**Line-following robot tracer: product brief**

**Who and why**
- For a competitor in timed line-tracing contests. The robot follows a course alone, maps it on the first lap, then races it.
- One robot a year.

**The course it must fit**
- White line, 19 mm wide, on a flat black track; curves down to 100 mm radius; slopes up to 5°.
- White marks beside the line: left for changes of curve, right for start and goal. A sensor 60 to 70 mm from the line's middle reads either.

**Targets**
- 3.5 m/s on straights.
- 1.2 m/s round a 100 mm curve without sliding off.
- Slows from 3.5 to 1.2 m/s within 0.5 m.
- Enters and leaves a 5° slope with nothing but tyres touching.
- Sees the line at least 70 mm ahead of the middle of its wheels, and up to 45 mm off to either side.
- Measures the distance run on each side in steps of 0.2 mm or finer.
- 145 g ready to run.
- At most 170 mm wide, 160 mm long and 50 mm high, leads stowed.

**Power**
- 7.4 V two-cell lithium polymer pack with an XT30 plug and a three-pin XH balance plug, as the owner's charger takes.
- 60 s of fast running on a charge.
- One hand switch stops every motor. No cell may be drained below 3.0 V.

**Use and repair**
- Indoors, dry, some dust. The nose will hit barriers; whatever breaks there must come off with hand tools and no soldering.

**Maker**
- A one-person robot workshop that buys in its bare circuit boards.
- No steel moulds or press tools.
- Everything is assembled by hand.

## Design

**Grip decides the layout**

At 1.2 m/s on a 100 mm radius the side acceleration is 1.2² / 0.1 = 14.4 m/s². Weight alone would need a friction coefficient of 14.4 / 9.81 = 1.47, too much to expect of rubber on a dusty track. Ballast adds side force as fast as grip, so the robot needs downforce without mass.

Slowing from 3.5 to 1.2 m/s in 0.5 m takes (12.25 − 1.44) / (2 × 0.5) = 10.8 m/s². That sizes the drive.

**Open fans or a suction skirt**

One fan over a sealed skirt gives more force for its power, but the skirt must stay close to the track. A 60 mm skirt across the foot of a 5° slope gapes by 30 × tan 2.5° = 1.3 mm in the middle and loses its suction there.

I choose four open propellers that blow upward. Each is 43 mm across on a bought 1103 outrunner, and should give 0.35 N at 45,000 rpm, an estimate still to be tested. Four give 1.4 N. The two fans of a diagonal pair turn the same way, and the other pair turns against them, so the reaction torques cancel.

Bare blades at that speed can cut a hand that reaches for the switch or lifts the robot. Before release, each propeller must get a finger guard above and around it, whose weight and lost thrust have to be worked out, as both tell on the curve and on the pitch under full drive. The model still lacks these finger guards.

**Four wheels on a short base**

A two-wheeled robot would rock onto nose or tail under every hard start. Four driven wheels resist that, but must scrub sideways to turn. With about 3 N on the tyres and a friction coefficient of 1, scrub costs 3 × 13.75 = 41 N mm at a 27.5 mm wheelbase. A 60 mm wheelbase would cost 90 N mm. The drives give 1.23 N a side over a 141 mm track, or 173 N mm, so I take the short base. The 26 mm tyres then stand 1.5 mm apart.

Steering comes from the speed difference of the two sides, so the sensor boom needs no hinge.

**One motor for two wheels**

A motor at each wheel would add two more at 14.8 g. Instead, one 13 mm coreless motor a side lies crosswise between the axles. Its 12-tooth brass pinion meshes with both 42-tooth acetal wheel gears, module 0.5, for 3.5 to 1.

- **Torque:** the bridge limits the motor to 1.47 A and 5.1 mN m. Through 3.5 to 1 at 90% that is 16 mN m a side, or 2 × 16 / 13 = 2.5 N at the track. Braking needs 0.165 kg × 10.8 = 1.8 N. That exceeds the rated 1.5 N, but lasts only about 0.2 s.
- **Speed:** 4 m/s is 2,940 rpm at the wheel and 10,300 rpm at the motor.
- **Pitch:** 2.5 N acting 14.3 mm below the estimated centre of mass lifts with 35 N mm. Weight and downforce hold about 40. Weight alone holds about half of that, so with the fans off full drive can tip the robot onto its skids; the software must then lower the current limit.

Each wheel runs on two flanged 3 × 6 × 2.5 bearings on a fixed steel axle. The lock nut clamps the inner rings through a spacer and collar. The rims are sintered nylon, because seven pairs of thin spokes suit printing and one set pays for no steel mould. The natural rubber tyres are pressed in a simple two-part mould, which must be aluminium.

A bought 300-pulse encoder on each side runs off the rear wheel gear at 42 / 20 = 2.1. One pulse is π × 26 / 630 = 0.13 mm.

**The circuit board is the chassis**

A separate frame would duplicate a board that has to span the robot anyway. The four-layer FR4 main board, 1.2 mm thick, has a notch on each side into which a motor sinks by 0.5 mm.

Aluminium brackets, milled from 20 × 15 × 2 angle, hold motor, axles and encoder. All shaft bores are in one wall, so one set-up fixes every gear centre. Two dowels in each foot set the wheels' toe.

Each pair of wheels pushes up outside its bracket and bends the board. About 50 N mm over 30 mm of board with a stiffness of 85,000 N mm² splays each side by 1°. A laminate tie under the rear of the brackets, 3.1 mm below the board's mid-plane, takes this as tension.

**Seeing ahead from a nose that can break**

Extending the main board forward would put the processor's board into every crash. A separate 2 mm plywood boom carries the sensor bar instead. Its 10 mm neck breaks at about 13 N on the bar's screws: 13 × 47.5 / 6.67 mm³ = 93 MPa, near the strength of birch plywood. Pushed upward, its root may go first, at about 10 N across the screw holes.

The bar holds six phototransistors between seven emitters. The middle receivers look 89.6 mm ahead; the outermost look 79.5 mm ahead and sit 50.8 mm off the centreline. A marker sensor stands ahead of each front tyre, 64 mm out on the left and 69 mm on the right.

Flat nylon screw heads under the boom are the front skids, 6.2 mm above the track. A nylon glide under the tail is the rear one.

**Current, cables and stopping**

Four fans at 3 A and the drives with the logic at 3.3 A peak at 15.3 A, with about 12 A running. A 300 mAh pack at 80% use lasts 0.24 Ah / 12 A = 72 s. It lies across the tail, where it balances the bar.

The XT30 pair is the isolator. When joined, it parks on a hook dot on the pack, clear of the blades. A printed guard grips the supply wires above their solder joints and stops the pack in a crash. The slide switch opens two transistors that cut logic, drives and fans. A cut-off opens when either cell falls below 3.0 V, and stays open until the switch has been off. It can watch each cell only with the balance lead in; a lock that keeps the robot off without that lead isn't in the circuit yet and must be added.

An eight-wire ribbon serves the bar. The marker sockets are too narrow for the pack's live balance plug.

**Putting it together**

1. Solder the board; fit guard, tail glide and fan controller.
2. Build each drive complete with its wheels, raise it into the board by its dowels and fix the front screw.
3. Add the tie with the rear screws, then the marker boards and nylon posts.
4. Fit boom and bar, plug in the leads, then add fan rails, pack, propellers and, last, the finger guards.

Solder nuts clamp the drives, so a post can come off without loosening a wheel. The boom's root is open to the rear. With its two screws out and the bar removed, it slides forward past the ribbon.

**Check against the brief**

- 3.5 m/s: met, 4.0 m/s at the drive's design speed.
- 1.2 m/s on a 100 mm curve: to be tested. Without the finger guards it needs 2.4 N of side force from 3.0 N on the tyres, a coefficient of 0.8.
- Slowing within 0.5 m: met on drive force, 2.5 N against 1.8 N. Grip is to be tested.
- 5° slope: to be tested. On unsquashed tyres the nose clears by 0.3 mm, but hard braking at the foot of the slope could use that up.
- Line view: met for reach, 79.5 mm ahead at the outermost receivers, 89.6 mm at the middle ones, and 50.8 mm to each side. Seeing a line midway between two receivers isn't shown yet.
- Markers: met at 64 and 69 mm with the robot centred on the line. The right sensor has only 1 mm to spare, so reading marks at speed is to be tested.
- Distance steps: met, 0.13 mm.
- 145 g: missed. My estimate is about 165 g, of which the two drive motors are 30 g. The finger guards come on top. I see no cheap way to lose 20 g, so I need your answer before release: would you accept the extra weight?
- Size: met, 153 × 139 × 41 mm without the finger guards, which have 9 mm of height left to them.
- Supply and plugs: met. 60 s of running: 72 s by calculation, to be tested.
- Switch and cell cut-off: provided for in the circuit, to be tested. The lock against running without the balance lead is still missing and must be added.
- Reaching the switch safely: missed. Seen from above, the front left blades pass within 5 mm of its lever. Besides weight and lost thrust, the fixing of the finger guards has to be worked out: the blades cover the nuts on the rails and leave only 7 mm between front and rear.
- Nose repair: met for boom, bar and marker boards, not for the ribbon. Boom and bar come off with nylon screws and a plug; a marker board needs its fan rail and front post off first. The ribbon is soldered to the main board, and must get a plug there too.
- No steel moulds or press tools, hand assembly: met.

Weak spots:
- The rear screw heads under the tie clear the track by only 1.15 mm, so a raised joint can catch them. How high do the joints of your tracks stand? Lower heads must be fitted if they come near that.
- Receivers are 20.3 mm apart, slightly more than the line's width. A line midway between two is seen only at the edge of each one's view. If the signal proves too weak there, the receivers must move closer together.
- The gears run open to dust. Their wear has to be tested, and a cover added if it is too fast.
- The peak current of 15.3 A just exceeds the XT30's continuous 15 A, but it takes 30 A in bursts.
- Each fan overhangs its post by 11 mm. With 4 g on a 65 N/mm rail the natural frequency is at most about 640 Hz, below the running 750 Hz, so the fans pass through a resonance as they start. Balance must be tested. If the rails shake, they must be made thick enough to lift the resonance well above 750 Hz.

design.py (build123d, millimetres) builds the pieces and their assembly, and ends with product, the parts list, where each made piece names the folder of its shop programs. Its other words: bodies: what moves as one, the first standing still; joins: how the copies of a body hold; joints: a tree, each at 0 in the pose drawn; stops: copies that meet at the end of a range; couples: gears, screws, belts and cables; rolls: how it runs on the floor; cables: drawn only; order: each copy with the way it comes from, and how far; show: about six seconds of the product at work; along: threaded on before the wire is fixed; carries: the load of its use; yearly: how many are made in a year; spec: the ratings, loads, sizes and flows of such a product; drives: what moves each axis. Part 1 of 3:

FILE: design.py
"""Four-fan line tracer. It drives toward -x, its left side is -y, and the origin lies on the floor amid the wheels."""

import functools
import math

from build123d import *


LEFT, RIGHT = -1, 1
SIDES, HANDS = (LEFT, RIGHT), ("left", "right")

# Standard screws: diameter, head diameter, head height, key size
CAP_M1_6 = (1.6, 3.0, 1.6, 1.5)  # ISO 4762
PAN_M1_6 = (1.6, 3.2, 1.3, 1.6)  # ISO 7045
PAN_M3 = (3.0, 5.6, 2.4, 3.0)  # ISO 7045
BUTTON_M3 = (3.0, 5.7, 1.65, 2.0)  # ISO 7380
FLAT_M3 = (3.0, 6.0, 0.8, 2.4)  # ultra-low head
TAPPING_1_7 = (1.7, 3.2, 1.4, 1.6)  # pan head, for plastics
M3, M3_PITCH, M3_HOLE, M3_AF, M3_NUT_H = 3.0, 0.5, 3.2, 5.5, 2.4
LOCK_NUT_H, LOCK_NUT_COLLAR_D = 4.0, 5.2  # ISO 10511
FOOT_NUT_D, FOOT_NUT_H, FOOT_PILOT_D, FOOT_PILOT_L, FOOT_NUT_HOLE = 5.6, 1.5, 4.2, 1.0, 4.3  # M3 solder nut
TAPPING_HOLE, TAPPING_PILOT = 2.0, 1.35
TAPPING_L = 6.0  # one length for the rims and the lead guard
M1_6, M1_6_PITCH, M1_6_HOLE = 1.6, 0.35, 1.8
EDGE = 0.2  # broken edge of small turned pieces
LEAD_IN = 0.3

# Gearing: 12 to 42 teeth, 3.5 to 1
MODULE, PRESSURE_ANGLE, THINNING = 0.5, 20, 0.03
PINION_TEETH, PINION_SHIFT, WHEEL_TEETH, ENCODER_TEETH = 12, 0.4, 42, 20
RATIO = WHEEL_TEETH / PINION_TEETH
AXLE_X = 13.75  # motor to each axle
ENCODER_X = AXLE_X + MODULE * (WHEEL_TEETH + ENCODER_TEETH) / 2 + 0.05

# Wheel: z runs outward from the rim's inner face
TYRE_D, TYRE_OUT, TYRE_MOUTH_D = 26.0, 13.4, 24.6
AXLE_Z = TYRE_D / 2
WHEEL_Y = 63.0
RIM_W, RIM_SEAT_D, RIM_BORE, RIM_FLANGE_D, RIM_FLANGE_T = 11.4, 20.0, 18.2, 21.6, 0.8
RIM_HUB_D, RIM_HUB_L, RIM_SOCKET_L, RIM_EYE_D = 10.4, 8.4, 7.4, 5.6
SPOKE_PAIRS, SPOKE_W, SPOKE_DEPTH, SPOKE_OFFSET, SPOKE_SPLAY = 7, 1.0, 2.4, 0.3, 8
SPOKE_CROWN = ((3.0, 9.9), (6.0, 10.4), (9.4, 9.0))  # radius, z
GEAR_W, GEAR_DISH_D, GEAR_DISH = 2.8, 17.0, 1.3
GEAR_HUB_D, GEAR_HUB_L, GEAR_HUB_PLAY = 8.0, 6.1, 0.08  # the bearings swell the hub by half of this play
RIM_SCREW_R, RIM_BOSS_D, RIM_BOSS_L = 6.6, 3.8, 5.0
RIM_SCREWS = [(-RIM_SCREW_R, 0), (RIM_SCREW_R, 0)]
DRILL_STOCK = 0.1  # pilots and wire bores are printed undersize by this, and drilled out
BEARING_BORE, BEARING_D, BEARING_W, BEARING_FLANGE_D, BEARING_FLANGE_T = 3.0, 6.0, 2.5, 7.2, 0.6  # MF63ZZ
BEARING_RING_D = 4.1
BEARING_PRESS = 0.05  # in reamed acetal; the flanges hold the wheel sideways
END_PLAY = 0.1  # between hub and flange, so that the axle's nut clamps the inner rings and never the balls
GEAR_FLOOR = GEAR_DISH - GEAR_W
BEARING_IN, BEARING_OUT = GEAR_FLOOR - BEARING_FLANGE_T, GEAR_HUB_L + END_PLAY + BEARING_FLANGE_T
SPACER_D, SPACER_BORE, SPACER_L = 4.0, 3.05, BEARING_OUT - BEARING_IN - 2 * BEARING_W
AXLE_D, AXLE_HEAD_D, AXLE_HEAD_H, AXLE_KEY, AXLE_KEY_DEPTH = 2.99, 4.8, 3.0, 2.0, 1.6
AXLE_L, AXLE_THREAD_L, AXLE_CENTRE, NOSE_L = 19.3, 5.2, 0.9, 0.4
COLLAR_D = 5.6

# Main board, the chassis
BOARD_T, BOARD_TOP = 1.2, 7.0
BOARD_Z = BOARD_TOP - BOARD_T
BOARD_FRONT, BOARD_WING, BOARD_HALF, BOARD_CORNER = -22.0, 21.5, 54.8, 1.0
BOARD_REAR, BOARD_TAIL_HALF = 42.0, 24.0
NOTCH_HALF, NOTCH_Y = 7.0, 20.0
PIN_L, CLIPPED_L = 2.8, 2.0  # legs of the soldered parts; those of the sockets are clipped
SKID_X, SKID_D, SKID_H = 38.5, 6.0, 3.0  # lands before the parts under the tail do, and clears a 5 degree slope

# Drive bracket, from 20 x 15 x 2 angle
BRACKET_T, BRACKET_Y, BRACKET_FOOT, BRACKET_STOCK_H = 2.0, 55.0, 15.0, 20.0
BRACKET_OUT = BRACKET_Y + BRACKET_T
BRACKET_BOTTOM = BOARD_Z - BRACKET_T - AXLE_Z
LOBES = ((-AXLE_X, 8.0), (0.0, 7.5), (AXLE_X, 7.5), (ENCODER_X, 7.0))  # x, radius
BRACKET_FILLET = 2.5
FOOT_FRONT, FOOT_REAR, FOOT_GAP, FOOT_RIB = LOBES[0][0] - LOBES[0][1], 19.0, 20.0, 4.0
TIE_W, TIE_T = 8.0, 1.0
FOOT_Z = BOARD_Z - BRACKET_T
# Two ISO 2338 m6 pins, pressed into each foot, set the wheels' toe; the front one also clocks the marker base, the rear one the tie
DOWEL_D, DOWEL_L, DOWEL_HOLE, DOWEL_Y, DOWEL_FRONT, DOWEL_SUNK = 2.0, 5.0, 2.05, 52.5, -19.5, 0.2
COLLAR_L = WHEEL_Y + BEARING_IN - BRACKET_OUT

# Drive motor and encoder: z runs outward from their mounting face
MOTOR_D, MOTOR_L, MOTOR_CAP_T = 13.0, 33.5, 1.2
STAKE_Z, STAKE_D, STAKE_DEPTH, STAKE_ANGLE = -31.0, 1.0, 0.3, 15  # the dimples that hold the brush cap
TERMINAL_R, TERMINAL_ANGLE, TERMINAL_L = 3.8, -155, 1.0
ENCODER_D, ENCODER_L, ENCODER_HEAD_L, ENCODER_CORE_D = 12.0, 20.0, 8.0, 9.4
PILOT_D, PILOT_L, FACE_SCREW_R = 5.0, 1.5, 4.5
MOTOR_SCREW_L, ENCODER_SCREW_L = 4.0, 6.0  # into steel and into plastic
FACE_SCREWS = [(-FACE_SCREW_R, 0), (FACE_SCREW_R, 0)]
SHAFT_D, SHAFT_L, SHAFT_FLAT = 2.0, 7.5, 0.6
PINION_Z, PINION_HUB_D, PINION_HUB_L, PINION_W = 2.2, 5.2, 2.8, 2.7
SET_SCREW_Z, SET_SCREW_L = 1.4, 2.0

# Perfboard
GRID, GRID_HOLE, GRID_MARGIN, PERF_T, PERF_CORNER = 2.54, 1.0, 1.5, 1.6, 0.8

# Fans, rails and posts
FAN_X, FAN_Y = 25.0, 47.0
POST_X, POST_L, POST_STUD, POST_DEPTH, POST_SCREW_L = 14.0, 13.0, 6.0, 8.0, 12.0
RAIL_L, RAIL_W, RAIL_T, RAIL_CORNER, RAIL_SPARE_HOLE = 63.0, 10.0, 1.2, 2.0, 2.0
RAIL_CLIP_HOLE = 3.0
WASHER_D, BASE_WASHER_T = 7.0, 0.5  # ISO 7089
POST_Z = BOARD_TOP + PERF_T + BASE_WASHER_T
POST_WASHER_T = POST_Z - BOARD_TOP - FOOT_NUT_H
RAIL_Z = POST_Z + POST_L
FAN_Z = RAIL_Z + RAIL_T
FAN_BASE_D, FAN_BASE_H, FAN_TUBE_D, FAN_SHAFT_D = 11.5, 3.0, 4.0, 1.5
FAN_BOLT_CIRCLE, FAN_SCREW_L = 8.5, 4.0  # the four M1.6 of an 1103 motor
STATOR_D, STATOR_Z, STATOR_H, STATOR_TEETH, MAGNETS = 11.0, 3.8, 3.0, 9, 12
BELL_D, BELL_Z, BELL_TOP, BELL_WALL, BELL_WINDOWS = 14.2, 3.2, 8.4, 0.6, 6
PROP_Z, PROP_HUB_D, PROP_HUB_H, PROP_BLADES, BLADE_T, PROP_PRESS = 11.9, 9.4, 5.5, 4, 0.5, 0.01
BLADE = (  # radius; leading edge y, z; trailing edge y, z. The leading edge is low: the fan blows upward
    (3.4, 2.2, 0.5, -1.2, 4.9),
    (7.0, 4.3, 0.0, -0.9, 4.9),
    (11.0, 6.3, -0.3, -1.2, 4.3),
    (14.5, 6.7, -0.3, -1.9, 3.5),
    (18.0, 4.9, 0.0, -2.7, 2.4),
    (21.3, 2.9, 0.4, -3.2, 1.5),
)
FANS = (  # name, x, side, sense seen from above, blade angle
    ("front left fan", -FAN_X, LEFT, -1, 19),
    ("rear left fan", FAN_X, LEFT, 1, 28),
    ("front right fan", -FAN_X, RIGHT, 1, 51),
    ("rear right fan", FAN_X, RIGHT, -1, 54),
)

# Boom and sensor bar
BOOM_T, BOOM_NECK, BOOM_CORNER, BOOM_FLARE = 2.0, 5.0, 1.5, 5.0
BOOM_SCREW_X, BOOM_SCREW_Y, BOOM_SCREW_L = -18.0, 13.0, 6.0
ROOT_FRONT, ROOT_REAR, ROOT_HALF, ROOT_NOTCH_X, ROOT_NOTCH_HALF = -27.0, -14.0, 17.0, -21.5, 8.5
HEAD_REAR, HEAD_SHOULDER = -61.5, 13.0
HEAD_WING, HEAD_FRONT, HEAD_HALF = -74.0, -84.0, 21.0
BAR_SPACER_D, BAR_SPACER_L = 6.0, 6.5
BAR_X, BAR_Z = -74.4, BOARD_TOP + BOOM_T + BAR_SPACER_L
BAR_ROWS, BAR_COLUMNS, BAR_STEP = 6, 50, 4  # holes; one step and one optical part every four columns
BAR_SCREW_X, BAR_SCREW_Y, BAR_SCREW_L = -2 * GRID, 6.5 * GRID, 14.0  # their flat nylon heads are the front skids, and clear a 5 degree slope
EMITTER_D, EMITTER_FLANGE_D, EMITTER_L, RECEIVER_D, RECEIVER_L, LEG_D = 5.0, 5.8, 6.8, 5.4, 8.4, 0.6

# Marker boards: x of the front row of holes, y of the innermost column, both from the robot's origin
MARKER_X, MARKER_ROWS, MARKER_FIRST_Y, MARKER_COLUMNS = -34.9, 3, 41.0, {LEFT: 11, RIGHT: 13}
MARKER_LEG_HALF, MARKER_TOP_REAR = 5.0, -19.0
MARKER_TAB, MARKER_EYE, MARKER_MOUTH = 2.2, FOOT_NUT_D + 0.1, 1.5  # a tab round the dowel, and an eye on the foot nut that is open under the axle
MARKER_Z = {LEFT: BOARD_TOP + PERF_T, RIGHT: BOARD_TOP + 2 * PERF_T}
MARKER_BASE_COLUMNS = 4
STACK_PINS = [(0, 0), (MARKER_ROWS - 1, MARKER_BASE_COLUMNS - 1)]  # row, column: they line up the glued layers
STACK_PIN_D, STACK_PIN_L = 0.9, 5.0
SENSOR_L, SENSOR_W, SENSOR_H = 8.7, 4.5, 5.6  # LBR-127HLD

# Wire-to-board series, JST and Molex: pitch, end, depth, pin row off centre, height, wall, pin, hole, plug's top
XH = (2.5, 2.45, 5.75, 0.5, 7.0, 0.8, 0.64, 0.95, 8.6)
PH = (2.0, 1.95, 4.5, 0.55, 6.0, 0.5, 0.5, 0.75, 7.5)
ZH = (1.5, 1.5, 3.5, 0.45, 4.5, 0.45, 0.5, 0.73, 5.8)
SPOX = (2.5, 2.45, 4.9, 0.65, 6.0, 0.5, 0.7, 0.85, 8.6)  # Molex 5267 and 5264: too narrow for the pack's live XH balance plug
MARKER_WAYS, SPOX_FRONT, LANCE_W, LANCE_Z = 3, 7.5, 1.0, 3.5  # open front of the marker socket; slot over each contact of its plug
SIDE_H, SIDE_BEND, SIDE_FOOT_L, SIDE_FOOT_W, SIDE_FOOT_H = 6.1, 2.2, 4.5, 1.2, 3.5  # side-entry XH: height, legs behind the body, its two feet
SOCKETS = {  # series, ways, middle of the pin row (x, y), angle of the row
    "left marker": (SPOX, MARKER_WAYS, (-18.4, -30.7), -90),
    "right marker": (SPOX, MARKER_WAYS, (-18.4, 30.7), -90),
    "left motor": (PH, 2, (10.5, -25.3), -90),
    "right motor": (PH, 2, (10.5, 25.3), -90),
    "left encoder": (ZH, 4, (15.0, -36.0), -90),
    "right encoder": (ZH, 4, (15.0, 36.0), -90),
    "log": (ZH, 3, (-18.0, 39.2), 0),
    "balance": (XH, 3, (17.3, -26.3), -90),
}
RIBBON = ("black", "brown", "white", "red", "orange", "yellow", "green", "blue")
RIBBON_NETS = ("GND", "LINE1", "LINE2", "+3V3", "LINE3", "LINE4", "LINE5", "LINE6")  # from right to left
RIBBON_X, RIBBON_PITCH, RIBBON_HOLE, RIBBON_D = -19.5, 1.8, 0.8, 1.4
SWITCH_AT, SWITCH_L, SWITCH_W, SWITCH_H, SWITCH_TRAVEL, SWITCH_LEVER = (-16.4, -22.7), 8.6, 3.7, 3.6, 2.0, 1.5

# Fan controller, battery and power plugs
ESC_X, ESC_SIZE, ESC_FLAT, ESC_T, ESC_RISE = 5.8, 33.0, 12.6, 1.2, 5.0
ESC_Z = BOARD_TOP + ESC_RISE
ESC_PAD_X, ESC_PAD_PITCH = 3.2, 1.4  # each fan's three phase pads
HEADER_X, HEADER_WAYS, HEADER_PITCH, HEADER_HOLE, HEADER_H = -9.2, 5, 1.27, 0.7, 3.5
FEED_X, FEED_Y, FEED_HOLE, FEED_TAIL_D = 19.8, 5.5, 1.5, 1.4  # the fan controller's supply
FEED_D, FEED_SOCKET_H, FEED_PIN_D, FEED_PIN_L, FEED_COLLAR = 3.2, 4.0, 2.0, 3.5, 0.8
SLEEVE_D, SLEEVE_WALL, SLEEVE_L = 3.6, 0.25, 9.0
LEAD_D, LEAD_Z, LEAD_SLEEVE_X = 1.5, 17.4, 22.0  # silicone wire, two a pole
LEAD_SLEEVES = ((7.6, 22), (-5.2, 30))  # plus, minus: y of the sleeve's near end, and its angle
LEAD_X, LEAD_REACH, LEAD_PITCH, LEAD_HOLE, LEAD_GRIP = 24.0, 5.4, 2.0, 1.1, 1.4
PACK_X, PACK_W, PACK_L, PACK_H, PACK_RECESS, PACK_TAPE = 35.0, 17.5, 54.0, 13.0, 2.5, 1.0
TAPE_W, TAPE_L = 14.0, 46.0
PAD_Y, PAD_D, PAD_T = 15.0, 10.0, 0.8  # hook dot on the pack, where the joined plugs are parked
PATCH_X, PATCH_Z, PATCH_W, PATCH_L = 0.9, 6.5, 7.0, 6.0  # its mate on the robot's plug
GUARD_REAR = PACK_X - PACK_W / 2
GUARD_FRONT, GUARD_WING, GUARD_WING_IN, GUARD_HALF = 21.8, 16.0, 8.5, 13.2
GUARD_SCREW_X, GUARD_SCREW_Y = 18.8, 11.2
XT30_W, XT30_T, XT30_PITCH, XT30_CUP_D, XT30_CUP_L = 10.2, 5.2, 5.0, 2.0, 4.0
ROBOT_PLUG = Plane((21.0, 15.1, 35.1), x_dir=(0.1, -0.1, 1.4), z_dir=(0.7, -0.7, -0.1))
PACK_PLUG = Plane((53.0, -43.0, 31.0), x_dir=(0.1, -0.85, 0.5), z_dir=(0.9, 0.3, 0.33))
BALANCE_PLUG = Plane((11.0, -37.0, 19.5), x_dir=(0.0, -1.0, 0.0), z_dir=(0.9, 0.0, 0.4))

ON_FLOOR = (Align.CENTER, Align.CENTER, Align.MIN)
HANGING = (Align.CENTER, Align.CENTER, Align.MAX)


def row(count, pitch):
    """Evenly spaced places about zero."""
    return [(k - (count - 1) / 2) * pitch for k in range(count)]


def polar(r, degrees):
    return r * math.cos(math.radians(degrees)), r * math.sin(math.radians(degrees))


def half_section(*points):
    """The (radius, z) section of a round piece, to revolve about z."""
    with BuildSketch(Plane.XZ) as section:
        Polygon(*points, align=None)
    return section.sketch


def near(sketch, points):
    """The corners of a sketch at these points."""
    return [min(sketch.vertices(), key=lambda v: math.dist((v.X, v.Y), p)) for p in points]


def tip_d(teeth, shift=0.0):
    return MODULE * (teeth + 2 + 2 * shift)


def gear_outline(teeth, shift=0.0, z=0.0):
    """Involute spur teeth, the first one on +x."""
    alpha, pitch_r = math.radians(PRESSURE_ANGLE), MODULE * teeth / 2
    base_r, tip_r = pitch_r * math.cos(alpha), tip_d(teeth, shift) / 2
    root_r = tip_r - 2.25 * MODULE
    thickness = MODULE * (math.pi / 2 + 2 * shift * math.tan(alpha)) - THINNING

    def half_angle(r):
        roll = math.acos(min(base_r / r, 1))
        return math.degrees(thickness / 2 / pitch_r + math.tan(alpha) - alpha - math.tan(roll) + roll)

    radii = [root_r + (tip_r - root_r) * k / 5 for k in range(6)]
    step = 360 / teeth
    with BuildSketch(Plane.XY.offset(z)) as outline:
        with BuildLine():
            for k in range(teeth):
                rising = [polar(r, k * step - half_angle(r)) for r in radii]
                falling = [polar(r, k * step + half_angle(r)) for r in reversed(radii)]
                Spline(*rising)
                ThreePointArc(rising[-1], polar(tip_r, k * step), falling[0])
                Spline(*falling)
                ThreePointArc(falling[-1], polar(root_r, (k + 0.5) * step), polar(root_r, (k + 1) * step - half_angle(root_r)))
        make_face()
    return outline.sketch


# ---------------------------------------------------------------- drive


@functools.cache
def bracket_outline():
    """One lobe round each shaft, over a straight foot. The motor's axis is the origin, y is up."""
    tail_x, tail_r = LOBES[-1]
    run, rise = tail_x - FOOT_REAR, -BRACKET_BOTTOM
    slope = math.degrees(math.atan2(rise, run) - math.asin(tail_r / math.hypot(run, rise)))
    dx, dy = polar(tail_r, slope - 90)
    with BuildSketch() as outline:
        Polygon((FOOT_FRONT, BRACKET_BOTTOM), (FOOT_REAR, BRACKET_BOTTOM), (tail_x + dx, dy), (tail_x, 0), (FOOT_FRONT, 0), align=None)
        for x, r in LOBES:
            with Locations((x, 0)):
                Circle(r)
        for (x0, r0), (x1, r1) in zip(LOBES, LOBES[1:]):
            a, b, span = r0 + BRACKET_FILLET, r1 + BRACKET_FILLET, x1 - x0
            along = (a * a - b * b + span * span) / (2 * span)
            valley = (x0 + along, math.sqrt(a * a - along * along))
            Polygon((x0, 0), (x1, 0), valley, align=None)
            with Locations(valley):
                Circle(BRACKET_FILLET, mode=Mode.SUBTRACT)
    return outline.sketch


BRACKET_HOLES = {  # diameter: places along x
    M1_6_HOLE: [x + dx for x in (0, ENCODER_X) for dx, _ in FACE_SCREWS],
    BEARING_BORE: [-AXLE_X, AXLE_X],
    PILOT_D: [0, ENCODER_X],
}
FOOT_HOLES = [(x, BRACKET_OUT - FAN_Y) for x in (-POST_X, POST_X)]  # x, z
FOOT_DOWELS = [(x, BRACKET_OUT - DOWEL_Y) for x in (DOWEL_FRONT, POST_X)]


def make_right_bracket():
    """The outer face lies on z = 0; the foot reaches inward, under the main board."""
    with BuildPart() as bracket:
        extrude(bracket_outline(), BRACKET_T)
        with Locations((FOOT_FRONT, BRACKET_BOTTOM, 0)):
            Box(FOOT_REAR - FOOT_FRONT, BRACKET_T, BRACKET_FOOT, align=Align.MIN)
        with Locations((0, BRACKET_BOTTOM, FOOT_RIB)):
            Box(FOOT_GAP, 3 * BRACKET_T, BRACKET_FOOT, align=ON_FLOOR, mode=Mode.SUBTRACT)
        for d, places in BRACKET_HOLES.items():
            with Locations([(x, 0, BRACKET_T) for x in places]):
                if d == M1_6_HOLE:
                    Hole(d / 2)
                else:
                    CounterSinkHole(d / 2, d / 2 + LEAD_IN, counter_sink_angle=90)
        with Locations(Plane.XZ.offset(-BRACKET_BOTTOM)):
            with Locations(FOOT_HOLES):
                Hole(M3_HOLE / 2)
            with Locations(FOOT_DOWELS):
                CounterSinkHole(DOWEL_D / 2, DOWEL_D / 2 + EDGE, counter_sink_angle=90)
    return bracket.part


def make_left_bracket():
    with BuildPart() as bracket:
        add(mirror(make_right_bracket(), Plane.YZ, mode=Mode.PRIVATE))
    return bracket.part


TIE_HOLES = {d: [(side * y, 0) for side in SIDES] for d, y in ((M3_HOLE, FAN_Y), (DOWEL_HOLE, DOWEL_Y))}


def make_cross_tie():
    """Joins both brackets under the main board, so that weight and downforce don't splay the wheels."""
    with BuildPart() as tie:
        with BuildSketch():
            RectangleRounded(2 * DOWEL_Y + TIE_W, TIE_W, RAIL_CORNER)
        extrude(amount=TIE_T)
        for d, places in TIE_HOLES.items():
            with Locations(places):
                Hole(d / 2)
    return tie.part


def face_depth(screw_length):
    """Of a tapped hole in a motor's or encoder's face: 1 mm is left under the screw's tip."""
    return screw_length - BRACKET_T + 1


def face_fixings(screw_length):
    """The pilot of a motor's or encoder's face, and its holes: the shaft's bearing and two M1.6."""
    with BuildPart() as pilot:
        r = PILOT_D / 2 - 0.01
        revolve(half_section((0, 0), (r, 0), (r, PILOT_L - LEAD_IN), (r - LEAD_IN, PILOT_L), (0, PILOT_L)), Axis.Z)
    with BuildPart() as holes:
        with Locations(FACE_SCREWS):
            Cylinder(M1_6 / 2, face_depth(screw_length), align=HANGING)
        with Locations((0, 0, PILOT_L)):
            Cylinder(SHAFT_D / 2 + 0.02, SHAFT_L, align=HANGING)
    return pilot.part, holes.part


def make_motor_case():
    pilot, holes = face_fixings(MOTOR_SCREW_L)
    with BuildPart() as case:
        Cylinder(MOTOR_D / 2, MOTOR_L - MOTOR_CAP_T, align=HANGING)
        add(pilot)
        add(holes, mode=Mode.SUBTRACT)
        with Locations((0, 0, STAKE_Z)), PolarLocations(MOTOR_D / 2, 2, -STAKE_ANGLE):
            Cylinder(STAKE_D / 2, 2 * STAKE_DEPTH, rotation=(0, 90, 0), mode=Mode.SUBTRACT)
    return case.part


def make_motor_cap():
    """The brush cap with its bearing recess, vents and two terminals."""
    with BuildPart() as cap:
        with Locations((0, 0, -MOTOR_L)):
            Cylinder(MOTOR_D / 2, MOTOR_CAP_T, align=ON_FLOOR)
            chamfer(cap.edges().sort_by(Axis.Z)[0], LEAD_IN)
            Cylinder(1.6, 0.9, align=ON_FLOOR, mode=Mode.SUBTRACT)
            with Locations([polar(TERMINAL_R, a) for a in (-30, 85, 135, 165)]):
                Cylinder(0.55, 0.9, align=ON_FLOOR, mode=Mode.SUBTRACT)
            with PolarLocations(TERMINAL_R, 2, TERMINAL_ANGLE):
                Box(0.4, 1.2, TERMINAL_L, align=HANGING)
            with Locations(polar(TERMINAL_R, -85)):
                Cylinder(1.2, 0.4, align=HANGING)
    return cap.part


def make_shaft():
    """Of motor and encoder alike, with a flat for the set screw."""
    with BuildPart() as shaft:
        with Locations((0, 0, SHAFT_L)):
            Cylinder(SHAFT_D / 2 - 0.005, 2 * SHAFT_L - PILOT_L - 0.05, align=HANGING)
        chamfer(shaft.edges().sort_by(Axis.Z)[-1], EDGE)
        with Locations((0, SHAFT_FLAT, PINION_Z)):
            Box(SHAFT_D, SHAFT_D, SHAFT_L, align=(Align.CENTER, Align.MIN, Align.MIN), mode=Mode.SUBTRACT)
    return shaft.part


def make_encoder_body():
    pilot, holes = face_fixings(ENCODER_SCREW_L)
    with BuildPart() as body:
        Cylinder(ENCODER_D / 2, ENCODER_HEAD_L, align=HANGING)
        Cylinder(ENCODER_CORE_D / 2, ENCODER_L - 1, align=HANGING)
        add(pilot)
        add(holes, mode=Mode.SUBTRACT)
    return body.part


def make_encoder_case():
    with BuildPart() as case:
        with BuildSketch(Plane.XY.offset(-ENCODER_L)):
            Circle(ENCODER_D / 2)
            Circle(ENCODER_CORE_D / 2, mode=Mode.SUBTRACT)
        extrude(amount=ENCODER_L - ENCODER_HEAD_L)
        chamfer(case.edges().group_by(Axis.Z)[0], LEAD_IN)
    return case.part


def small_gear(teeth, shift):
    """Teeth at the outer end of a hub that is tapped M1.6 for a set screw."""
    with BuildPart() as gear:
        Cylinder(PINION_HUB_D / 2, PINION_HUB_L, align=ON_FLOOR)
        extrude(gear_outline(teeth, shift, PINION_HUB_L), PINION_W)
        with Locations(Plane.XY.reverse()):
            CounterSinkHole(SHAFT_D / 2, SHAFT_D / 2 + EDGE, counter_sink_angle=90)
        with Locations(Plane((0, 0, SET_SCREW_Z), z_dir=(0, 1, 0))):
            Cylinder(M1_6 / 2, PINION_HUB_D, align=ON_FLOOR, mode=Mode.SUBTRACT)
    return gear.part


def make_pinion():
    return small_gear(PINION_TEETH, PINION_SHIFT)


def make_encoder_gear():
    return small_gear(ENCODER_TEETH, 0)


# ---------------------------------------------------------------- wheel


def make_wheel_gear():
    """A dished spur gear; its long hub holds both bearings and centres the rim, which two screws draw against its web."""
    hub_r, bore_r = (GEAR_HUB_D - GEAR_HUB_PLAY) / 2, (BEARING_D - BEARING_PRESS) / 2
    with BuildPart() as gear:
        extrude(gear_outline(WHEEL_TEETH, z=-GEAR_W), GEAR_W, dir=(0, 0, 1))
        Cylinder(hub_r, GEAR_HUB_L, align=ON_FLOOR)
        chamfer(gear.edges().sort_by(Axis.Z)[-1], EDGE)
        with Locations((0, 0, -GEAR_W)):
            Cylinder(GEAR_DISH_D / 2, GEAR_DISH, align=ON_FLOOR, mode=Mode.SUBTRACT)
        with Locations(Plane.XY.offset(GEAR_HUB_L), Plane.XY.offset(GEAR_FLOOR).reverse()):
            CounterSinkHole(bore_r, bore_r + EDGE, counter_sink_angle=90)
        with Locations(RIM_SCREWS):
            Hole(TAPPING_HOLE / 2)
    return gear.part


def spoke():
    """A crowned spoke with a rounded back, along +x."""
    (r0, z0), (r1, z1) = SPOKE_CROWN[0], SPOKE_CROWN[-1]
    with BuildPart() as bar:
        with BuildSketch(Plane.XZ):
            with BuildLine():
                ThreePointArc(*SPOKE_CROWN)
                Polyline((r1, z1), (r1, z1 - SPOKE_DEPTH), (r0, z0 - SPOKE_DEPTH), (r0, z0))
            make_face()
        extrude(amount=SPOKE_W / 2, both=True)
        fillet(bar.edges().filter_by(GeomType.CIRCLE), 0.4 * SPOKE_W)
    return bar.part


def make_rim():
    """Barrel with two flanges, seven pairs of spokes, and a hub with two screw bosses."""
    seat, flange, bore = RIM_SEAT_D / 2, RIM_FLANGE_D / 2, RIM_BORE / 2
    with BuildPart() as rim:
        revolve(half_section((bore, 0), (flange, 0), (flange, RIM_FLANGE_T), (seat, RIM_FLANGE_T), (seat, RIM_W - RIM_FLANGE_T),
                             (flange, RIM_W - RIM_FLANGE_T), (flange, RIM_W), (bore + RIM_FLANGE_T, RIM_W), (bore, RIM_W - 2 * RIM_FLANGE_T)), Axis.Z)
        Cylinder(RIM_HUB_D / 2, RIM_HUB_L, align=ON_FLOOR)
        with BuildSketch():
            SlotCenterToCenter(2 * RIM_SCREW_R, RIM_BOSS_D)
        extrude(amount=RIM_BOSS_L)
        with PolarLocations(0, SPOKE_PAIRS), Locations([Location((0, s * SPOKE_OFFSET), s * SPOKE_SPLAY) for s in SIDES]):
            add(spoke())
        with Locations(Plane.XY.reverse()):
            CounterSinkHole(GEAR_HUB_D / 2, GEAR_HUB_D / 2 + LEAD_IN, RIM_SOCKET_L, counter_sink_angle=90)
            Hole(RIM_EYE_D / 2)
            with Locations(RIM_SCREWS):
                Hole((TAPPING_PILOT - DRILL_STOCK) / 2, RIM_BOSS_L)
    return rim.part


TYRE_SECTION = (
    (RIM_SEAT_D / 2, RIM_FLANGE_T), (TYRE_D / 2 - 0.6, RIM_FLANGE_T), (TYRE_D / 2, RIM_FLANGE_T + 0.6), (TYRE_D / 2, TYRE_OUT),
    (TYRE_MOUTH_D / 2, TYRE_OUT), (RIM_FLANGE_D / 2 + 0.1, RIM_W), (RIM_FLANGE_D / 2 + 0.05, RIM_W - RIM_FLANGE_T), (RIM_SEAT_D / 2, RIM_W - RIM_FLANGE_T),
)


def make_tyre():
    """A slick whose tread stands out past the rim."""
    with BuildPart() as tyre:
        revolve(half_section(*TYRE_SECTION), Axis.Z)
    return tyre.part


AXLE_PROFILE = (  # radius, z: from the thread's end to the head; the nose bears on the inner ring only
    (AXLE_D / 2 - 0.35, -AXLE_L), (AXLE_D / 2, 0.35 - AXLE_L), (AXLE_D / 2, 0), (SPACER_D / 2, 0), (SPACER_D / 2, NOSE_L),
    (AXLE_HEAD_D / 2, NOSE_L), (AXLE_HEAD_D / 2, NOSE_L + AXLE_HEAD_H - LEAD_IN), (AXLE_HEAD_D / 2 - LEAD_IN, NOSE_L + AXLE_HEAD_H),
)


def make_axle():
    """3 g6 journal with a centred M3 end and a socket head."""
    top = NOSE_L + AXLE_HEAD_H
    with BuildPart() as axle:
        revolve(half_section((0, AXLE_CENTRE - AXLE_L), (AXLE_CENTRE * math.tan(math.radians(30)), -AXLE_L), *AXLE_PROFILE, (0, top)), Axis.Z)
        with BuildSketch(Plane.XY.offset(top)):
            RegularPolygon(AXLE_KEY / 2, 6, major_radius=False)
        extrude(amount=-AXLE_KEY_DEPTH, mode=Mode.SUBTRACT)
        floor = top - AXLE_KEY_DEPTH - LEAD_IN
        revolve(half_section((0, top), (0, floor - 0.3 * AXLE_KEY), (AXLE_KEY / 2 + 0.025, floor), (AXLE_KEY / 2 + 0.025, top)), Axis.Z, mode=Mode.SUBTRACT)
    return axle.part


COLLAR_PROFILE = ((COLLAR_D / 2, 0), (COLLAR_D / 2, COLLAR_L - 1.4), (SPACER_D / 2, COLLAR_L - NOSE_L), (SPACER_D / 2, COLLAR_L))
SPACER_PROFILE = ((SPACER_D / 2, 0), (SPACER_D / 2, SPACER_L))


def bush(profile):
    with BuildPart() as ring:
        revolve(half_section((SPACER_BORE / 2, 0), *profile, (SPACER_BORE / 2, profile[-1][1])), Axis.Z)
    return ring.part


def make_axle_collar():
    return bush(COLLAR_PROFILE)


def make_bearing_spacer():
    return bush(SPACER_PROFILE)


def tube(outside, inside, length):
    with BuildPart() as ring:
        Cylinder(outside / 2, length, align=ON_FLOOR)
        Cylinder(inside / 2, length, align=ON_FLOOR, mode=Mode.SUBTRACT)
    return ring.part


def make_inner_ring():
    return tube(BEARING_RING_D, BEARING_BORE, BEARING_W)


def make_outer_ring():
    """With its flange on z = 0 and both shields set back."""
    shield, race = BEARING_RING_D / 2 + 0.03, BEARING_D / 2 - 0.4
    with BuildPart() as ring:
        revolve(half_section((shield, 0.15), (race, 0.15), (race, 0), (BEARING_FLANGE_D / 2, 0), (BEARING_FLANGE_D / 2, BEARING_FLANGE_T),
                             (BEARING_D / 2, BEARING_FLANGE_T), (BEARING_D / 2, BEARING_W), (race, BEARING_W), (race, BEARING_W - 0.15),
                             (shield, BEARING_W - 0.15)), Axis.Z)
    return ring.part


# ---------------------------------------------------------------- fans

FAN_BOLTS = [polar(FAN_BOLT_CIRCLE / 2, 45 + 90 * k) for k in range(4)]
RAIL_HOLES = {
    M1_6_HOLE: [(x + dx, dy) for x in (-FAN_X, FAN_X) for dx, dy in FAN_BOLTS],
    RAIL_SPARE_HOLE: [(x, 0) for x in row(3, POST_X / 2)],
    RAIL_CLIP_HOLE: [(-FAN_X, 0), (FAN_X, 0)],
    M3_HOLE: [(-POST_X, 0), (POST_X, 0)],
}


def make_fan_rail():
    with BuildPart() as rail:
        with BuildSketch():
            RectangleRounded(RAIL_L, RAIL_W, RAIL_CORNER)
        extrude(amount=RAIL_T)
        for d, places in RAIL_HOLES.items():
            with Locations(places):
                Hole(d / 2)
    return rail.part


def make_post():
    with BuildPart() as post:
        with BuildSketch():
            RegularPolygon(M3_AF / 2, 6, major_radius=False)
        extrude(amount=POST_L)
        Cylinder(M3 / 2, POST_L + POST_STUD, align=ON_FLOOR)
        chamfer(post.edges().sort_by(Axis.Z)[-1], LEAD_IN)
        Cylinder(M3 / 2, POST_DEPTH, align=ON_FLOOR, mode=Mode.SUBTRACT)
    return post.part


def make_fan_base():
    """Mounting flange and bearing tube of the 1103 motor."""
    with BuildPart() as base:
        Cylinder(FAN_BASE_D / 2, FAN_BASE_H, align=ON_FLOOR)
        Cylinder(FAN_TUBE_D / 2, STATOR_Z + STATOR_H + 0.6, align=ON_FLOOR)
        Hole(FAN_SHAFT_D / 2 + 0.02)
        with Locations(FAN_BOLTS):
            Hole(M1_6 / 2)
    return base.part


def make_fan_stator():
    """Nine wound teeth."""
    with BuildPart() as stator:
        with BuildSketch(Plane.XY.offset(STATOR_Z)):
            Circle(FAN_TUBE_D / 2 + 1)
            with PolarLocations(STATOR_D / 2 - 1.6, STATOR_TEETH):
                RectangleRounded(3.0, 2.0, 0.6)
            Circle(FAN_TUBE_D / 2, mode=Mode.SUBTRACT)
        extrude(amount=STATOR_H + 0.5)
    return stator.part


def make_fan_bell():
    """Rotor with twelve magnets, a windowed top and the propeller's seat."""
    r, roof = BELL_D / 2, BELL_TOP - BELL_WALL - 0.3
    with BuildPart() as bell:
        revolve(half_section((r - BELL_WALL, BELL_Z), (r, BELL_Z), (r, BELL_TOP - 0.7), (r - 0.7, BELL_TOP), (FAN_TUBE_D / 2 + 0.6, BELL_TOP),
                             (FAN_TUBE_D / 2, BELL_TOP + 0.6), (FAN_TUBE_D / 2, PROP_Z), (FAN_SHAFT_D / 2, PROP_Z), (FAN_SHAFT_D / 2, roof),
                             (r - BELL_WALL, roof)), Axis.Z)
        with Locations((0, 0, STATOR_Z)), PolarLocations(STATOR_D / 2 + 0.7, MAGNETS):
            Box(1.0, 2.4, STATOR_H, align=ON_FLOOR)
        with Locations((0, 0, BELL_TOP)), PolarLocations(r - 2.7, BELL_WINDOWS):
            Hole(1.65, BELL_TOP - roof)
    return bell.part


def make_fan_shaft():
    with BuildPart() as shaft:
        Cylinder(FAN_SHAFT_D / 2, PROP_Z + PROP_HUB_H, align=ON_FLOOR)
        chamfer(shaft.edges().sort_by(Axis.Z)[-1], EDGE)
    return shaft.part


@functools.cache
def make_propeller_ccw():
    """Four twisted, cambered blades on a cored hub."""
    with BuildPart() as blade:
        for r, *edges in BLADE:
            lead, trail = Vector(*edges[:2]), Vector(*edges[2:])
            chord = trail - lead
            belly = Vector(-chord.Y, chord.X)
            middle = (lead + trail) / 2 + belly * 0.04
            with BuildSketch(Plane.YZ.offset(r)):
                with BuildLine():
                    back = belly.normalized() * BLADE_T
                    Line(lead, lead + back / 2)
                    ThreePointArc(lead + back / 2, middle + back, trail + back / 2)
                    Line(trail + back / 2, trail)
                    ThreePointArc(trail, middle, lead)
                make_face()
        loft()
    with BuildPart() as propeller:
        Cylinder(PROP_HUB_D / 2, PROP_HUB_H, align=ON_FLOOR)
        with PolarLocations(0, PROP_BLADES):
            add(blade.part)
        with BuildSketch(Plane.XY.offset(PROP_HUB_H)):
            Circle(PROP_HUB_D / 2 - 0.7)
            Circle(FAN_SHAFT_D / 2 + 0.7, mode=Mode.SUBTRACT)
            SlotOverall(PROP_HUB_D, 3.4, rotation=90, mode=Mode.SUBTRACT)
            with Locations((0, -2.7), (0, 2.7)):
                Circle(1.15)
        extrude(amount=1 - PROP_HUB_H, mode=Mode.SUBTRACT)
        Hole((FAN_SHAFT_D - PROP_PRESS) / 2)
    return propeller.part


def make_propeller_cw():
    with BuildPart() as propeller:
        add(mirror(make_propeller_ccw(), Plane.XZ, mode=Mode.PRIVATE))
    return propeller.part


# ---------------------------------------------------------------- boards


def socket_pins(name):
    series, ways, (x, y), angle = SOCKETS[name]
    return [(x + polar(u, angle)[0], y + polar(u, angle)[1]) for u in row(ways, series[0])]


RIBBON_PADS = [(RIBBON_X, -y) for y in row(len(RIBBON), RIBBON_PITCH)]
HEADER_PINS = [(HEADER_X, y) for y in row(HEADER_WAYS, HEADER_PITCH)]
PLUS_PADS, MINUS_PADS = ([(LEAD_X, y - LEAD_REACH + dy) for dy in row(2, LEAD_PITCH)] for y, _ in LEAD_SLEEVES)
FEED_PINS = [(FEED_X, FEED_Y), (FEED_X, -FEED_Y)]  # plus, minus
GUARD_SCREWS = [(GUARD_SCREW_X, s * GUARD_SCREW_Y) for s in SIDES]
DOWELS = [(x, s * DOWEL_Y) for s in SIDES for x, _ in FOOT_DOWELS]
SWITCH_PINS = [(SWITCH_AT[0] + x, SWITCH_AT[1]) for x in row(3, GRID)]
BOOM_SCREWS = [(BOOM_SCREW_X, s * BOOM_SCREW_Y) for s in SIDES]
POSTS = [(x, side * FAN_Y) for side in SIDES for x in (-POST_X, POST_X)]


def both_sides(half):
    """An outline from its right half, which is given from front to rear."""
    return [(x, -y) for x, y in half] + list(reversed(half))


def plate(outline, radius, thickness, holes):
    """A flat piece with rounded corners; holes: (diameter, places)."""
    with BuildPart() as flat:
        with BuildSketch() as shape:
            Polygon(*outline, align=None)
            fillet(shape.vertices(), radius)
        extrude(amount=thickness, dir=(0, 0, 1))
        for d, places in holes:
            with Locations(places):
                Hole(d / 2)
    return flat.part


def make_main_board():
    """Two wings a side, with the motor sunk between them, and a tail under the battery."""
    half = [(BOARD_FRONT, BOARD_HALF), (-NOTCH_HALF, BOARD_HALF), (-NOTCH_HALF, NOTCH_Y), (NOTCH_HALF, NOTCH_Y), (NOTCH_HALF, BOARD_HALF),
            (BOARD_WING, BOARD_HALF), (BOARD_WING, BOARD_TAIL_HALF), (BOARD_REAR, BOARD_TAIL_HALF)]
    holes = [(M3_HOLE, BOOM_SCREWS), (FOOT_NUT_HOLE, POSTS), (DOWEL_HOLE, DOWELS), (TAPPING_HOLE, GUARD_SCREWS),
             (RIBBON_HOLE, RIBBON_PADS + SWITCH_PINS), (HEADER_HOLE, HEADER_PINS), (LEAD_HOLE, PLUS_PADS + MINUS_PADS), (FEED_HOLE, FEED_PINS)]
    return plate(both_sides(half), BOARD_CORNER, BOARD_T, holes + [(SOCKETS[n][0][7], socket_pins(n)) for n in SOCKETS])


def make_lead_guard():
    """Grips the four supply wires above their solder joints, stops the pack in a crash, and seats the fan controller on its wings."""
    half = [(GUARD_FRONT, GUARD_WING_IN), (GUARD_WING, GUARD_WING_IN), (GUARD_WING, GUARD_HALF), (GUARD_REAR, GUARD_HALF)]
    with BuildPart() as guard:
        add(plate(both_sides(half), BOARD_CORNER, ESC_RISE, [(TAPPING_PILOT - DRILL_STOCK, GUARD_SCREWS)]))
        with Locations([(x, y, ESC_RISE) for x, y in PLUS_PADS + MINUS_PADS]):
            CounterSinkHole((LEAD_GRIP - DRILL_STOCK) / 2, LEAD_GRIP / 2 + EDGE, counter_sink_angle=90)
    return guard.part


def bar_hole(row_number, column):
    """Rows count forward from the rear edge; columns are half numbers, from the middle."""
    return round(-(row_number + 1) * GRID, 2), round(column * GRID, 2)


OPTICS = [(min(BAR_ROWS - 1, BAR_ROWS - abs(k)), BAR_STEP * k) for k in range(-BAR_ROWS, BAR_ROWS + 1)]  # row, column
EMITTERS, RECEIVERS = OPTICS[0::2], OPTICS[1::2]
BAR_RESISTORS = [(r - 1, c) if r else (r, c - math.copysign(2, c)) for r, c in EMITTERS]
BAR_ROW_ENDS = [(BAR_COLUMNS + 1) / 2] + [BAR_STEP * (BAR_ROWS - r) + 2.1 for r in range(1, BAR_ROWS)]  # in columns
BAR_SCREWS = [(BAR_SCREW_X, s * BAR_SCREW_Y) for s in SIDES]
BAR_SOCKET_PINS = [(-GRID_MARGIN, -y) for y in row(len(RIBBON), XH[0])]  # at the socket's own pitch


def bar_holes():
    """The grid, less the places of the chip resistors, the socket and the screws."""
    taken = [bar_hole(r, c + d) for r, c in BAR_RESISTORS for d in (-0.5, 0.5)] + [bar_hole(0, c) for c in row(len(RIBBON), 1)]
    grid = [bar_hole(r, c) for r in range(BAR_ROWS) for c in row(BAR_COLUMNS, 1) if abs(c) < BAR_ROW_ENDS[r]]
    return [p for p in grid if p not in taken and all(math.dist(p, s) > M3 for s in BAR_SCREWS)]


def make_sensor_bar():
    """The rear edge's middle is the origin; the front steps back by one row toward each tip."""
    half = []
    for r in reversed(range(BAR_ROWS)):
        half += [(-(r + 2) * GRID, BAR_ROW_ENDS[r] * GRID), (-(r + 1) * GRID if r else 0, BAR_ROW_ENDS[r] * GRID)]
    return plate(both_sides(half), PERF_CORNER, PERF_T, [(GRID_HOLE, bar_holes() + BAR_SOCKET_PINS), (M3_HOLE, BAR_SCREWS)])


def marker_hole(side, row_number, column):
    """Marker boards have their origin at the post's screw."""
    return round(MARKER_X + POST_X + row_number * GRID, 2), round(side * (MARKER_FIRST_Y - FAN_Y + column * GRID), 2)


def marker_box(side, rows, columns):
    """Front, rear, inner and outer edge round a field of holes."""
    (x0, y0), (x1, y1) = marker_hole(side, 0, 0), marker_hole(side, rows - 1, columns - 1)
    return x0 - GRID_MARGIN, x1 + GRID_MARGIN, y0 - side * GRID_MARGIN, y1 + side * GRID_MARGIN


MARKER_DOWEL = (DOWEL_FRONT + POST_X, DOWEL_Y - FAN_Y)


def marker_outline(piece):
    """Both arms stand on the same base, which is turned over for the left side."""
    side = LEFT if piece == "left" else RIGHT
    front, rear, inner, tip = marker_box(side, MARKER_ROWS, MARKER_COLUMNS[side])
    outer = marker_box(side, MARKER_ROWS, MARKER_BASE_COLUMNS)[3]
    if piece == "left":
        top_rear = MARKER_TOP_REAR + POST_X
        return [(front, inner), (front, tip), (rear, tip), (rear, outer), (top_rear, outer), (top_rear, inner)]
    if piece == "base":
        step, leg = rear + 2 * GRID, MARKER_LEG_HALF
        tab_x, tab_y = (v + MARKER_TAB for v in MARKER_DOWEL)
        return [(front, inner), (step, inner), (step, -leg), (leg, -leg), (leg, MARKER_MOUTH), (tab_x, MARKER_MOUTH), (tab_x, tab_y),
                (step, tab_y), (step, outer), (front, outer)]
    end = tip if piece == "arm" else outer
    return [(front, inner), (rear, inner), (rear, end), (front, end)]


def marker_parts(side):
    """Row and column of the sensor's anode, cathode, collector and emitter (clockwise from above on both sides), of the three wires, and of the resistor."""
    last = MARKER_COLUMNS[side] - 1
    a, k = (0, 1) if side == RIGHT else (1, 0)
    sensor = [(a, last), (k, last), (k, last - 2), (a, last - 2)]
    return sensor, [(2, last - 3), (1, last - 3), (0, last - 3)], (2, last - 0.5)


def marker_holes(piece):
    """The grid inside the outline, less the places of the resistor, the foot nut and the dowel."""
    side = LEFT if piece == "left" else RIGHT
    r, c = marker_parts(side)[2]
    taken = [marker_hole(side, r, c + d) for d in (-0.5, 0.5)]
    with BuildSketch() as room:
        Polygon(*marker_outline(piece), align=None)
        offset(amount=0.05 - GRID_MARGIN, kind=Kind.INTERSECTION)
    grid = [marker_hole(side, r, c) for r in range(7) for c in range(MARKER_COLUMNS[side])]
    return [p for p in grid if room.face().is_inside(p) and p not in taken and math.hypot(*p) > MARKER_LEG_HALF and (piece != "base" or math.dist(p, MARKER_DOWEL) > GRID)]


def marker_board(piece, *fixings):
    return plate(marker_outline(piece), PERF_CORNER, PERF_T, [(GRID_HOLE, marker_holes(piece)), *fixings])


def make_left_marker_board():
    return marker_board("left")


def make_right_marker_board():
    return marker_board("arm")


def make_marker_base():
    return marker_board("base", (MARKER_EYE, [(0, 0)]), (DOWEL_HOLE, [MARKER_DOWEL]))


def make_marker_packer():
    return marker_board("packer")


# ---------------------------------------------------------------- boom

BOOM_HOLES = [(x - BOOM_SCREW_X, s * y) for s in SIDES for x, y in ((BOOM_SCREW_X, BOOM_SCREW_Y), (BAR_X + BAR_SCREW_X, BAR_SCREW_Y))]


def make_boom():
    """A neck between a winged head and a root that is forked round the ribbon. The origin lies between the root's screws."""
    half = [(HEAD_FRONT, HEAD_HALF), (HEAD_WING, HEAD_HALF), (HEAD_WING, HEAD_SHOULDER),
            (HEAD_REAR, HEAD_SHOULDER), (HEAD_REAR, BOOM_NECK), (ROOT_FRONT, BOOM_NECK), (ROOT_FRONT, ROOT_HALF), (ROOT_REAR, ROOT_HALF),
            (ROOT_REAR, ROOT_NOTCH_HALF), (ROOT_NOTCH_X, ROOT_NOTCH_HALF)]
    with BuildPart() as boom:
        with BuildSketch() as shape:
            corners = [(x - BOOM_SCREW_X, y) for x, y in both_sides(half)]
            roots = [(ROOT_FRONT - BOOM_SCREW_X, side * BOOM_NECK) for side in SIDES]
            Polygon(*corners, align=None)
            fillet(near(shape, [p for p in corners if p not in roots]), BOOM_CORNER)
            fillet(near(shape, roots), BOOM_FLARE)
        extrude(amount=BOOM_T, dir=(0, 0, 1))
        with Locations(BOOM_HOLES):
            Hole(M3_HOLE / 2)
    return boom.part


# ---------------------------------------------------------------- bought electrics


def optic(profile):
    """A leaded lamp or phototransistor that looks down from z = 0."""
    with BuildPart() as part:
        revolve(half_section((0, 0), *profile, (0, profile[-1][1])), Axis.Z)
        with Locations([(0, y) for y in row(2, GRID)]):
            Cylinder(LEG_D / 2, PIN_L, align=ON_FLOOR)
    return part.part

def make_emitter():
    r = EMITTER_D / 2
    return optic(((EMITTER_FLANGE_D / 2, 0), (EMITTER_FLANGE_D / 2, -1), (r, -1), (r, 0.4 - EMITTER_L), (r - 0.4, -EMITTER_L)))


def make_receiver():
    r = RECEIVER_D / 2
    return optic(((r, 0), (r, 1.6 - RECEIVER_L), (r - 0.3, 0.6 - RECEIVER_L), (r - 1, -RECEIVER_L)))


def make_marker_sensor():
    with BuildPart() as sensor:
        Box(SENSOR_W, SENSOR_L, SENSOR_H, align=HANGING)
        with Locations([(0, y, -SENSOR_H) for y in row(2, SENSOR_L / 2)]):
            Cylinder(1.5, 0.8, align=ON_FLOOR, mode=Mode.SUBTRACT)
        with GridLocations(GRID, 2 * GRID, 2, 2):
            Cylinder(LEG_D / 2, PIN_L, align=ON_FLOOR)
    return sensor.part


def plug_room(series, ways):
    """Length and depth of the room that a socket has for its plug, and the height of its floor."""
    pitch, end, depth, _, height, wall, *_ = series
    return (ways - 1) * pitch + 2 * (end - wall), depth - 2 * wall, height / 4


def wire_socket(series, ways, leg=CLIPPED_L):
    """The pin row lies along x; the slotted wall faces -y."""
    pitch, _, depth, off, height, wall, pin, *_ = series
    length, width, floor = plug_room(series, ways)
    with BuildPart() as socket:
        with Locations((0, off)):
            Box(length + 2 * wall, depth, height, align=ON_FLOOR)
        with Locations((0, off, floor)):
            Box(length, width, height, align=ON_FLOOR, mode=Mode.SUBTRACT)
        with Locations([(x, off - depth / 2, height / 2) for x in row(2, (ways - 1) * pitch)]):
            Box(pitch / 2, 2 * wall, height, align=ON_FLOOR, mode=Mode.SUBTRACT)
        with Locations([(x, 0, -leg) for x in row(ways, pitch)]):
            Cylinder(pin / 2, leg + 0.8 * height, align=ON_FLOOR)
    return socket.part


SIDE_SEAT = XH[3] - XH[2] / 2 + SIDE_H  # from the contacts to the board


def make_bar_socket():
    """JST S8B-XH-A: it lies on its +y wall and two feet, and its square legs bend that way."""
    pitch, _, depth, _, height, wall, pin, *_ = XH
    ways = len(RIBBON)
    length = plug_room(XH, ways)[0] + 2 * wall
    with BuildPart() as socket:
        add(wire_socket(XH, ways, leg=0))
        with Locations((0, SIDE_SEAT)):
            Box(length, SIDE_H - depth, height, align=(Align.CENTER, Align.MAX, Align.MIN))
        with Locations([(x, SIDE_SEAT) for x in row(2, length - SIDE_FOOT_W)]):
            Box(SIDE_FOOT_W, SIDE_FOOT_H, SIDE_FOOT_L, align=(Align.CENTER, Align.MAX, Align.MAX))
        with Locations([(x, 0) for x in row(ways, pitch)]):
            Box(pin, pin, SIDE_BEND + pin / 2, align=HANGING)
            with Locations((0, 0, -SIDE_BEND)):
                Box(pin, SIDE_SEAT + PIN_L, pin, align=(Align.CENTER, Align.MIN, Align.CENTER))
    return socket.part


def crimp_plug(series, ways):
    """The crimp housing, as it sits in its socket."""
    pitch, _, depth, off, height, wall, pin, _, top = series
    length, width, floor = plug_room(series, ways)
    with BuildPart() as plug:
        with Locations((0, off, floor)):
            Box(length, width, top - floor, align=ON_FLOOR)
        chamfer(plug.edges().group_by(Axis.Z)[0], LEAD_IN)
        with Locations((0, off, top)):
            Box(length + 2 * wall, width, 0.6 * (top - height), align=HANGING)
        with Locations([(x, off - width / 2, height / 2 + 0.2) for x in row(2, (ways - 1) * pitch)]):
            Box(pitch / 2 - 0.3, wall, height / 2, align=ON_FLOOR)
        with Locations([(x, 0, top) for x in row(ways, pitch)]):
            Hole(pin / 2 - 0.01)
        with Locations([(x, off, top) for x in row(ways, pitch)]):
            Box(0.75 * pitch, 0.75 * pitch, 1.0, align=HANGING, mode=Mode.SUBTRACT)
    return plug.part


def make_marker_socket():
    """Molex Mini-SPOX 5267: its front stands open between two corner posts."""
    _, _, depth, off, height, wall, *_ = SPOX
    floor = plug_room(SPOX, MARKER_WAYS)[2]
    with BuildPart() as socket:
        add(wire_socket(SPOX, MARKER_WAYS))
        with Locations((0, off - depth / 2, floor)):
            Box(SPOX_FRONT, 2 * wall, height, align=ON_FLOOR, mode=Mode.SUBTRACT)
    return socket.part


def make_marker_plug():
    """Molex Mini-SPOX 5264: its slotted face fills the socket's open front, so that it goes in one way round."""
    pitch, _, depth, off, height, wall, *_, top = SPOX
    floor = plug_room(SPOX, MARKER_WAYS)[2]
    with BuildPart() as plug:
        add(crimp_plug(SPOX, MARKER_WAYS))
        with Locations((0, off - depth / 2 + wall, floor + LEAD_IN)):
            Box(SPOX_FRONT - EDGE, 2 * wall, top - floor - LEAD_IN, align=ON_FLOOR)
        with Locations([(x, off - depth / 2, LANCE_Z) for x in row(MARKER_WAYS, pitch)]):
            Box(LANCE_W, 2 * wall, height / 2, align=ON_FLOOR, mode=Mode.SUBTRACT)
    return plug.part


def make_switch_body():
    with BuildPart() as body:
        Box(SWITCH_L, SWITCH_W, SWITCH_H, align=ON_FLOOR)
        with Locations((0, 0, SWITCH_H)):
            Box(SWITCH_LEVER + SWITCH_TRAVEL, SWITCH_LEVER + 0.1, 1.0, align=HANGING, mode=Mode.SUBTRACT)
        with Locations((0, 0, SWITCH_H - 1)):
            Box(SWITCH_L - 1, SWITCH_W - 1, 1.1, align=HANGING, mode=Mode.SUBTRACT)
        with Locations([(x, 0) for x in row(3, GRID)]):
            Cylinder(LEG_D / 2, PIN_L, align=HANGING)
    return body.part


def make_switch_lever():
    with BuildPart() as lever:
        with Locations((0, 0, SWITCH_H - 2.05)):
            Box(SWITCH_L - 1 - SWITCH_TRAVEL, SWITCH_W - 1.1, 1.0, align=ON_FLOOR)
            Box(SWITCH_LEVER, SWITCH_LEVER, 6.5, align=ON_FLOOR)
    return lever.part


def make_header_socket():
    """1.27 mm socket strip; the row lies along y."""
    with BuildPart() as strip:
        Box(2.2, HEADER_WAYS * HEADER_PITCH + 0.4, HEADER_H, align=ON_FLOOR)
        with Locations([(0, y) for y in row(HEADER_WAYS, HEADER_PITCH)]):
            Cylinder(0.23, PIN_L, align=HANGING)
        with Locations([(0, y, HEADER_H) for y in row(HEADER_WAYS, HEADER_PITCH)]):
            Hole(0.22, HEADER_H - 0.5)
    return strip.part


def make_fan_controller():
    """A four-channel brushless controller with its corner ears cut off; the underside's middle is the origin."""
    a, b = ESC_SIZE / 2, ESC_FLAT / 2
    with BuildPart() as esc:
        add(plate(both_sides([(-a, b), (-b, a), (b, a), (a, b)]), LEAD_IN, ESC_T, [(FEED_HOLE, [(x - ESC_X, y) for x, y in FEED_PINS])]))
        for s in SIDES:
            with Locations([(x, s * 6.6, ESC_T) for x in row(6, 3.7)], [(x, s * 11.2, ESC_T) for x in row(6, 3.0)]):
                Box(2.5, 2.5, 0.8, align=ON_FLOOR)  # transistors
            with Locations([(e * ESC_PAD_X + x, s * (a - 1.2), ESC_T) for e in SIDES for x in row(3, ESC_PAD_PITCH)]):
                Box(0.9, 1.8, 0.3, align=ON_FLOOR)  # phase pads
        with Locations([(x, y, ESC_T) for x in (8.5, 11.5) for y in row(3, 2.2)], (-7.5, 0, ESC_T)):
            Box(2.0, 1.3, 1.0, align=ON_FLOOR)  # capacitors
        with GridLocations(9, 9, 2, 2):
            Box(3, 3, 0.8, align=HANGING)  # processors
        with Locations((HEADER_X - ESC_X, 0)):
            Box(2.2, HEADER_WAYS * HEADER_PITCH, ESC_RISE - HEADER_H, align=HANGING)
        with Locations([(x - ESC_X, y) for x, y in HEADER_PINS]):
            Cylinder(0.23, ESC_RISE - 1, align=HANGING)
        with Locations([(x - ESC_X, y, ESC_T) for x, y in HEADER_PINS]):
            Cone(0.5, 0.2, 0.8, align=ON_FLOOR)  # the header's solder joints
    return esc.part


def make_feed_socket():
    """Stands on the main board by its shoulder."""
    with BuildPart() as socket:
        Cylinder(FEED_D / 2, FEED_SOCKET_H, align=ON_FLOOR)
        Cylinder(FEED_TAIL_D / 2, CLIPPED_L, align=HANGING)
        with Locations((0, 0, FEED_SOCKET_H)):
            CounterSinkHole(FEED_PIN_D / 2 - 0.01, FEED_PIN_D / 2 + LEAD_IN, FEED_PIN_L, counter_sink_angle=90)
    return socket.part
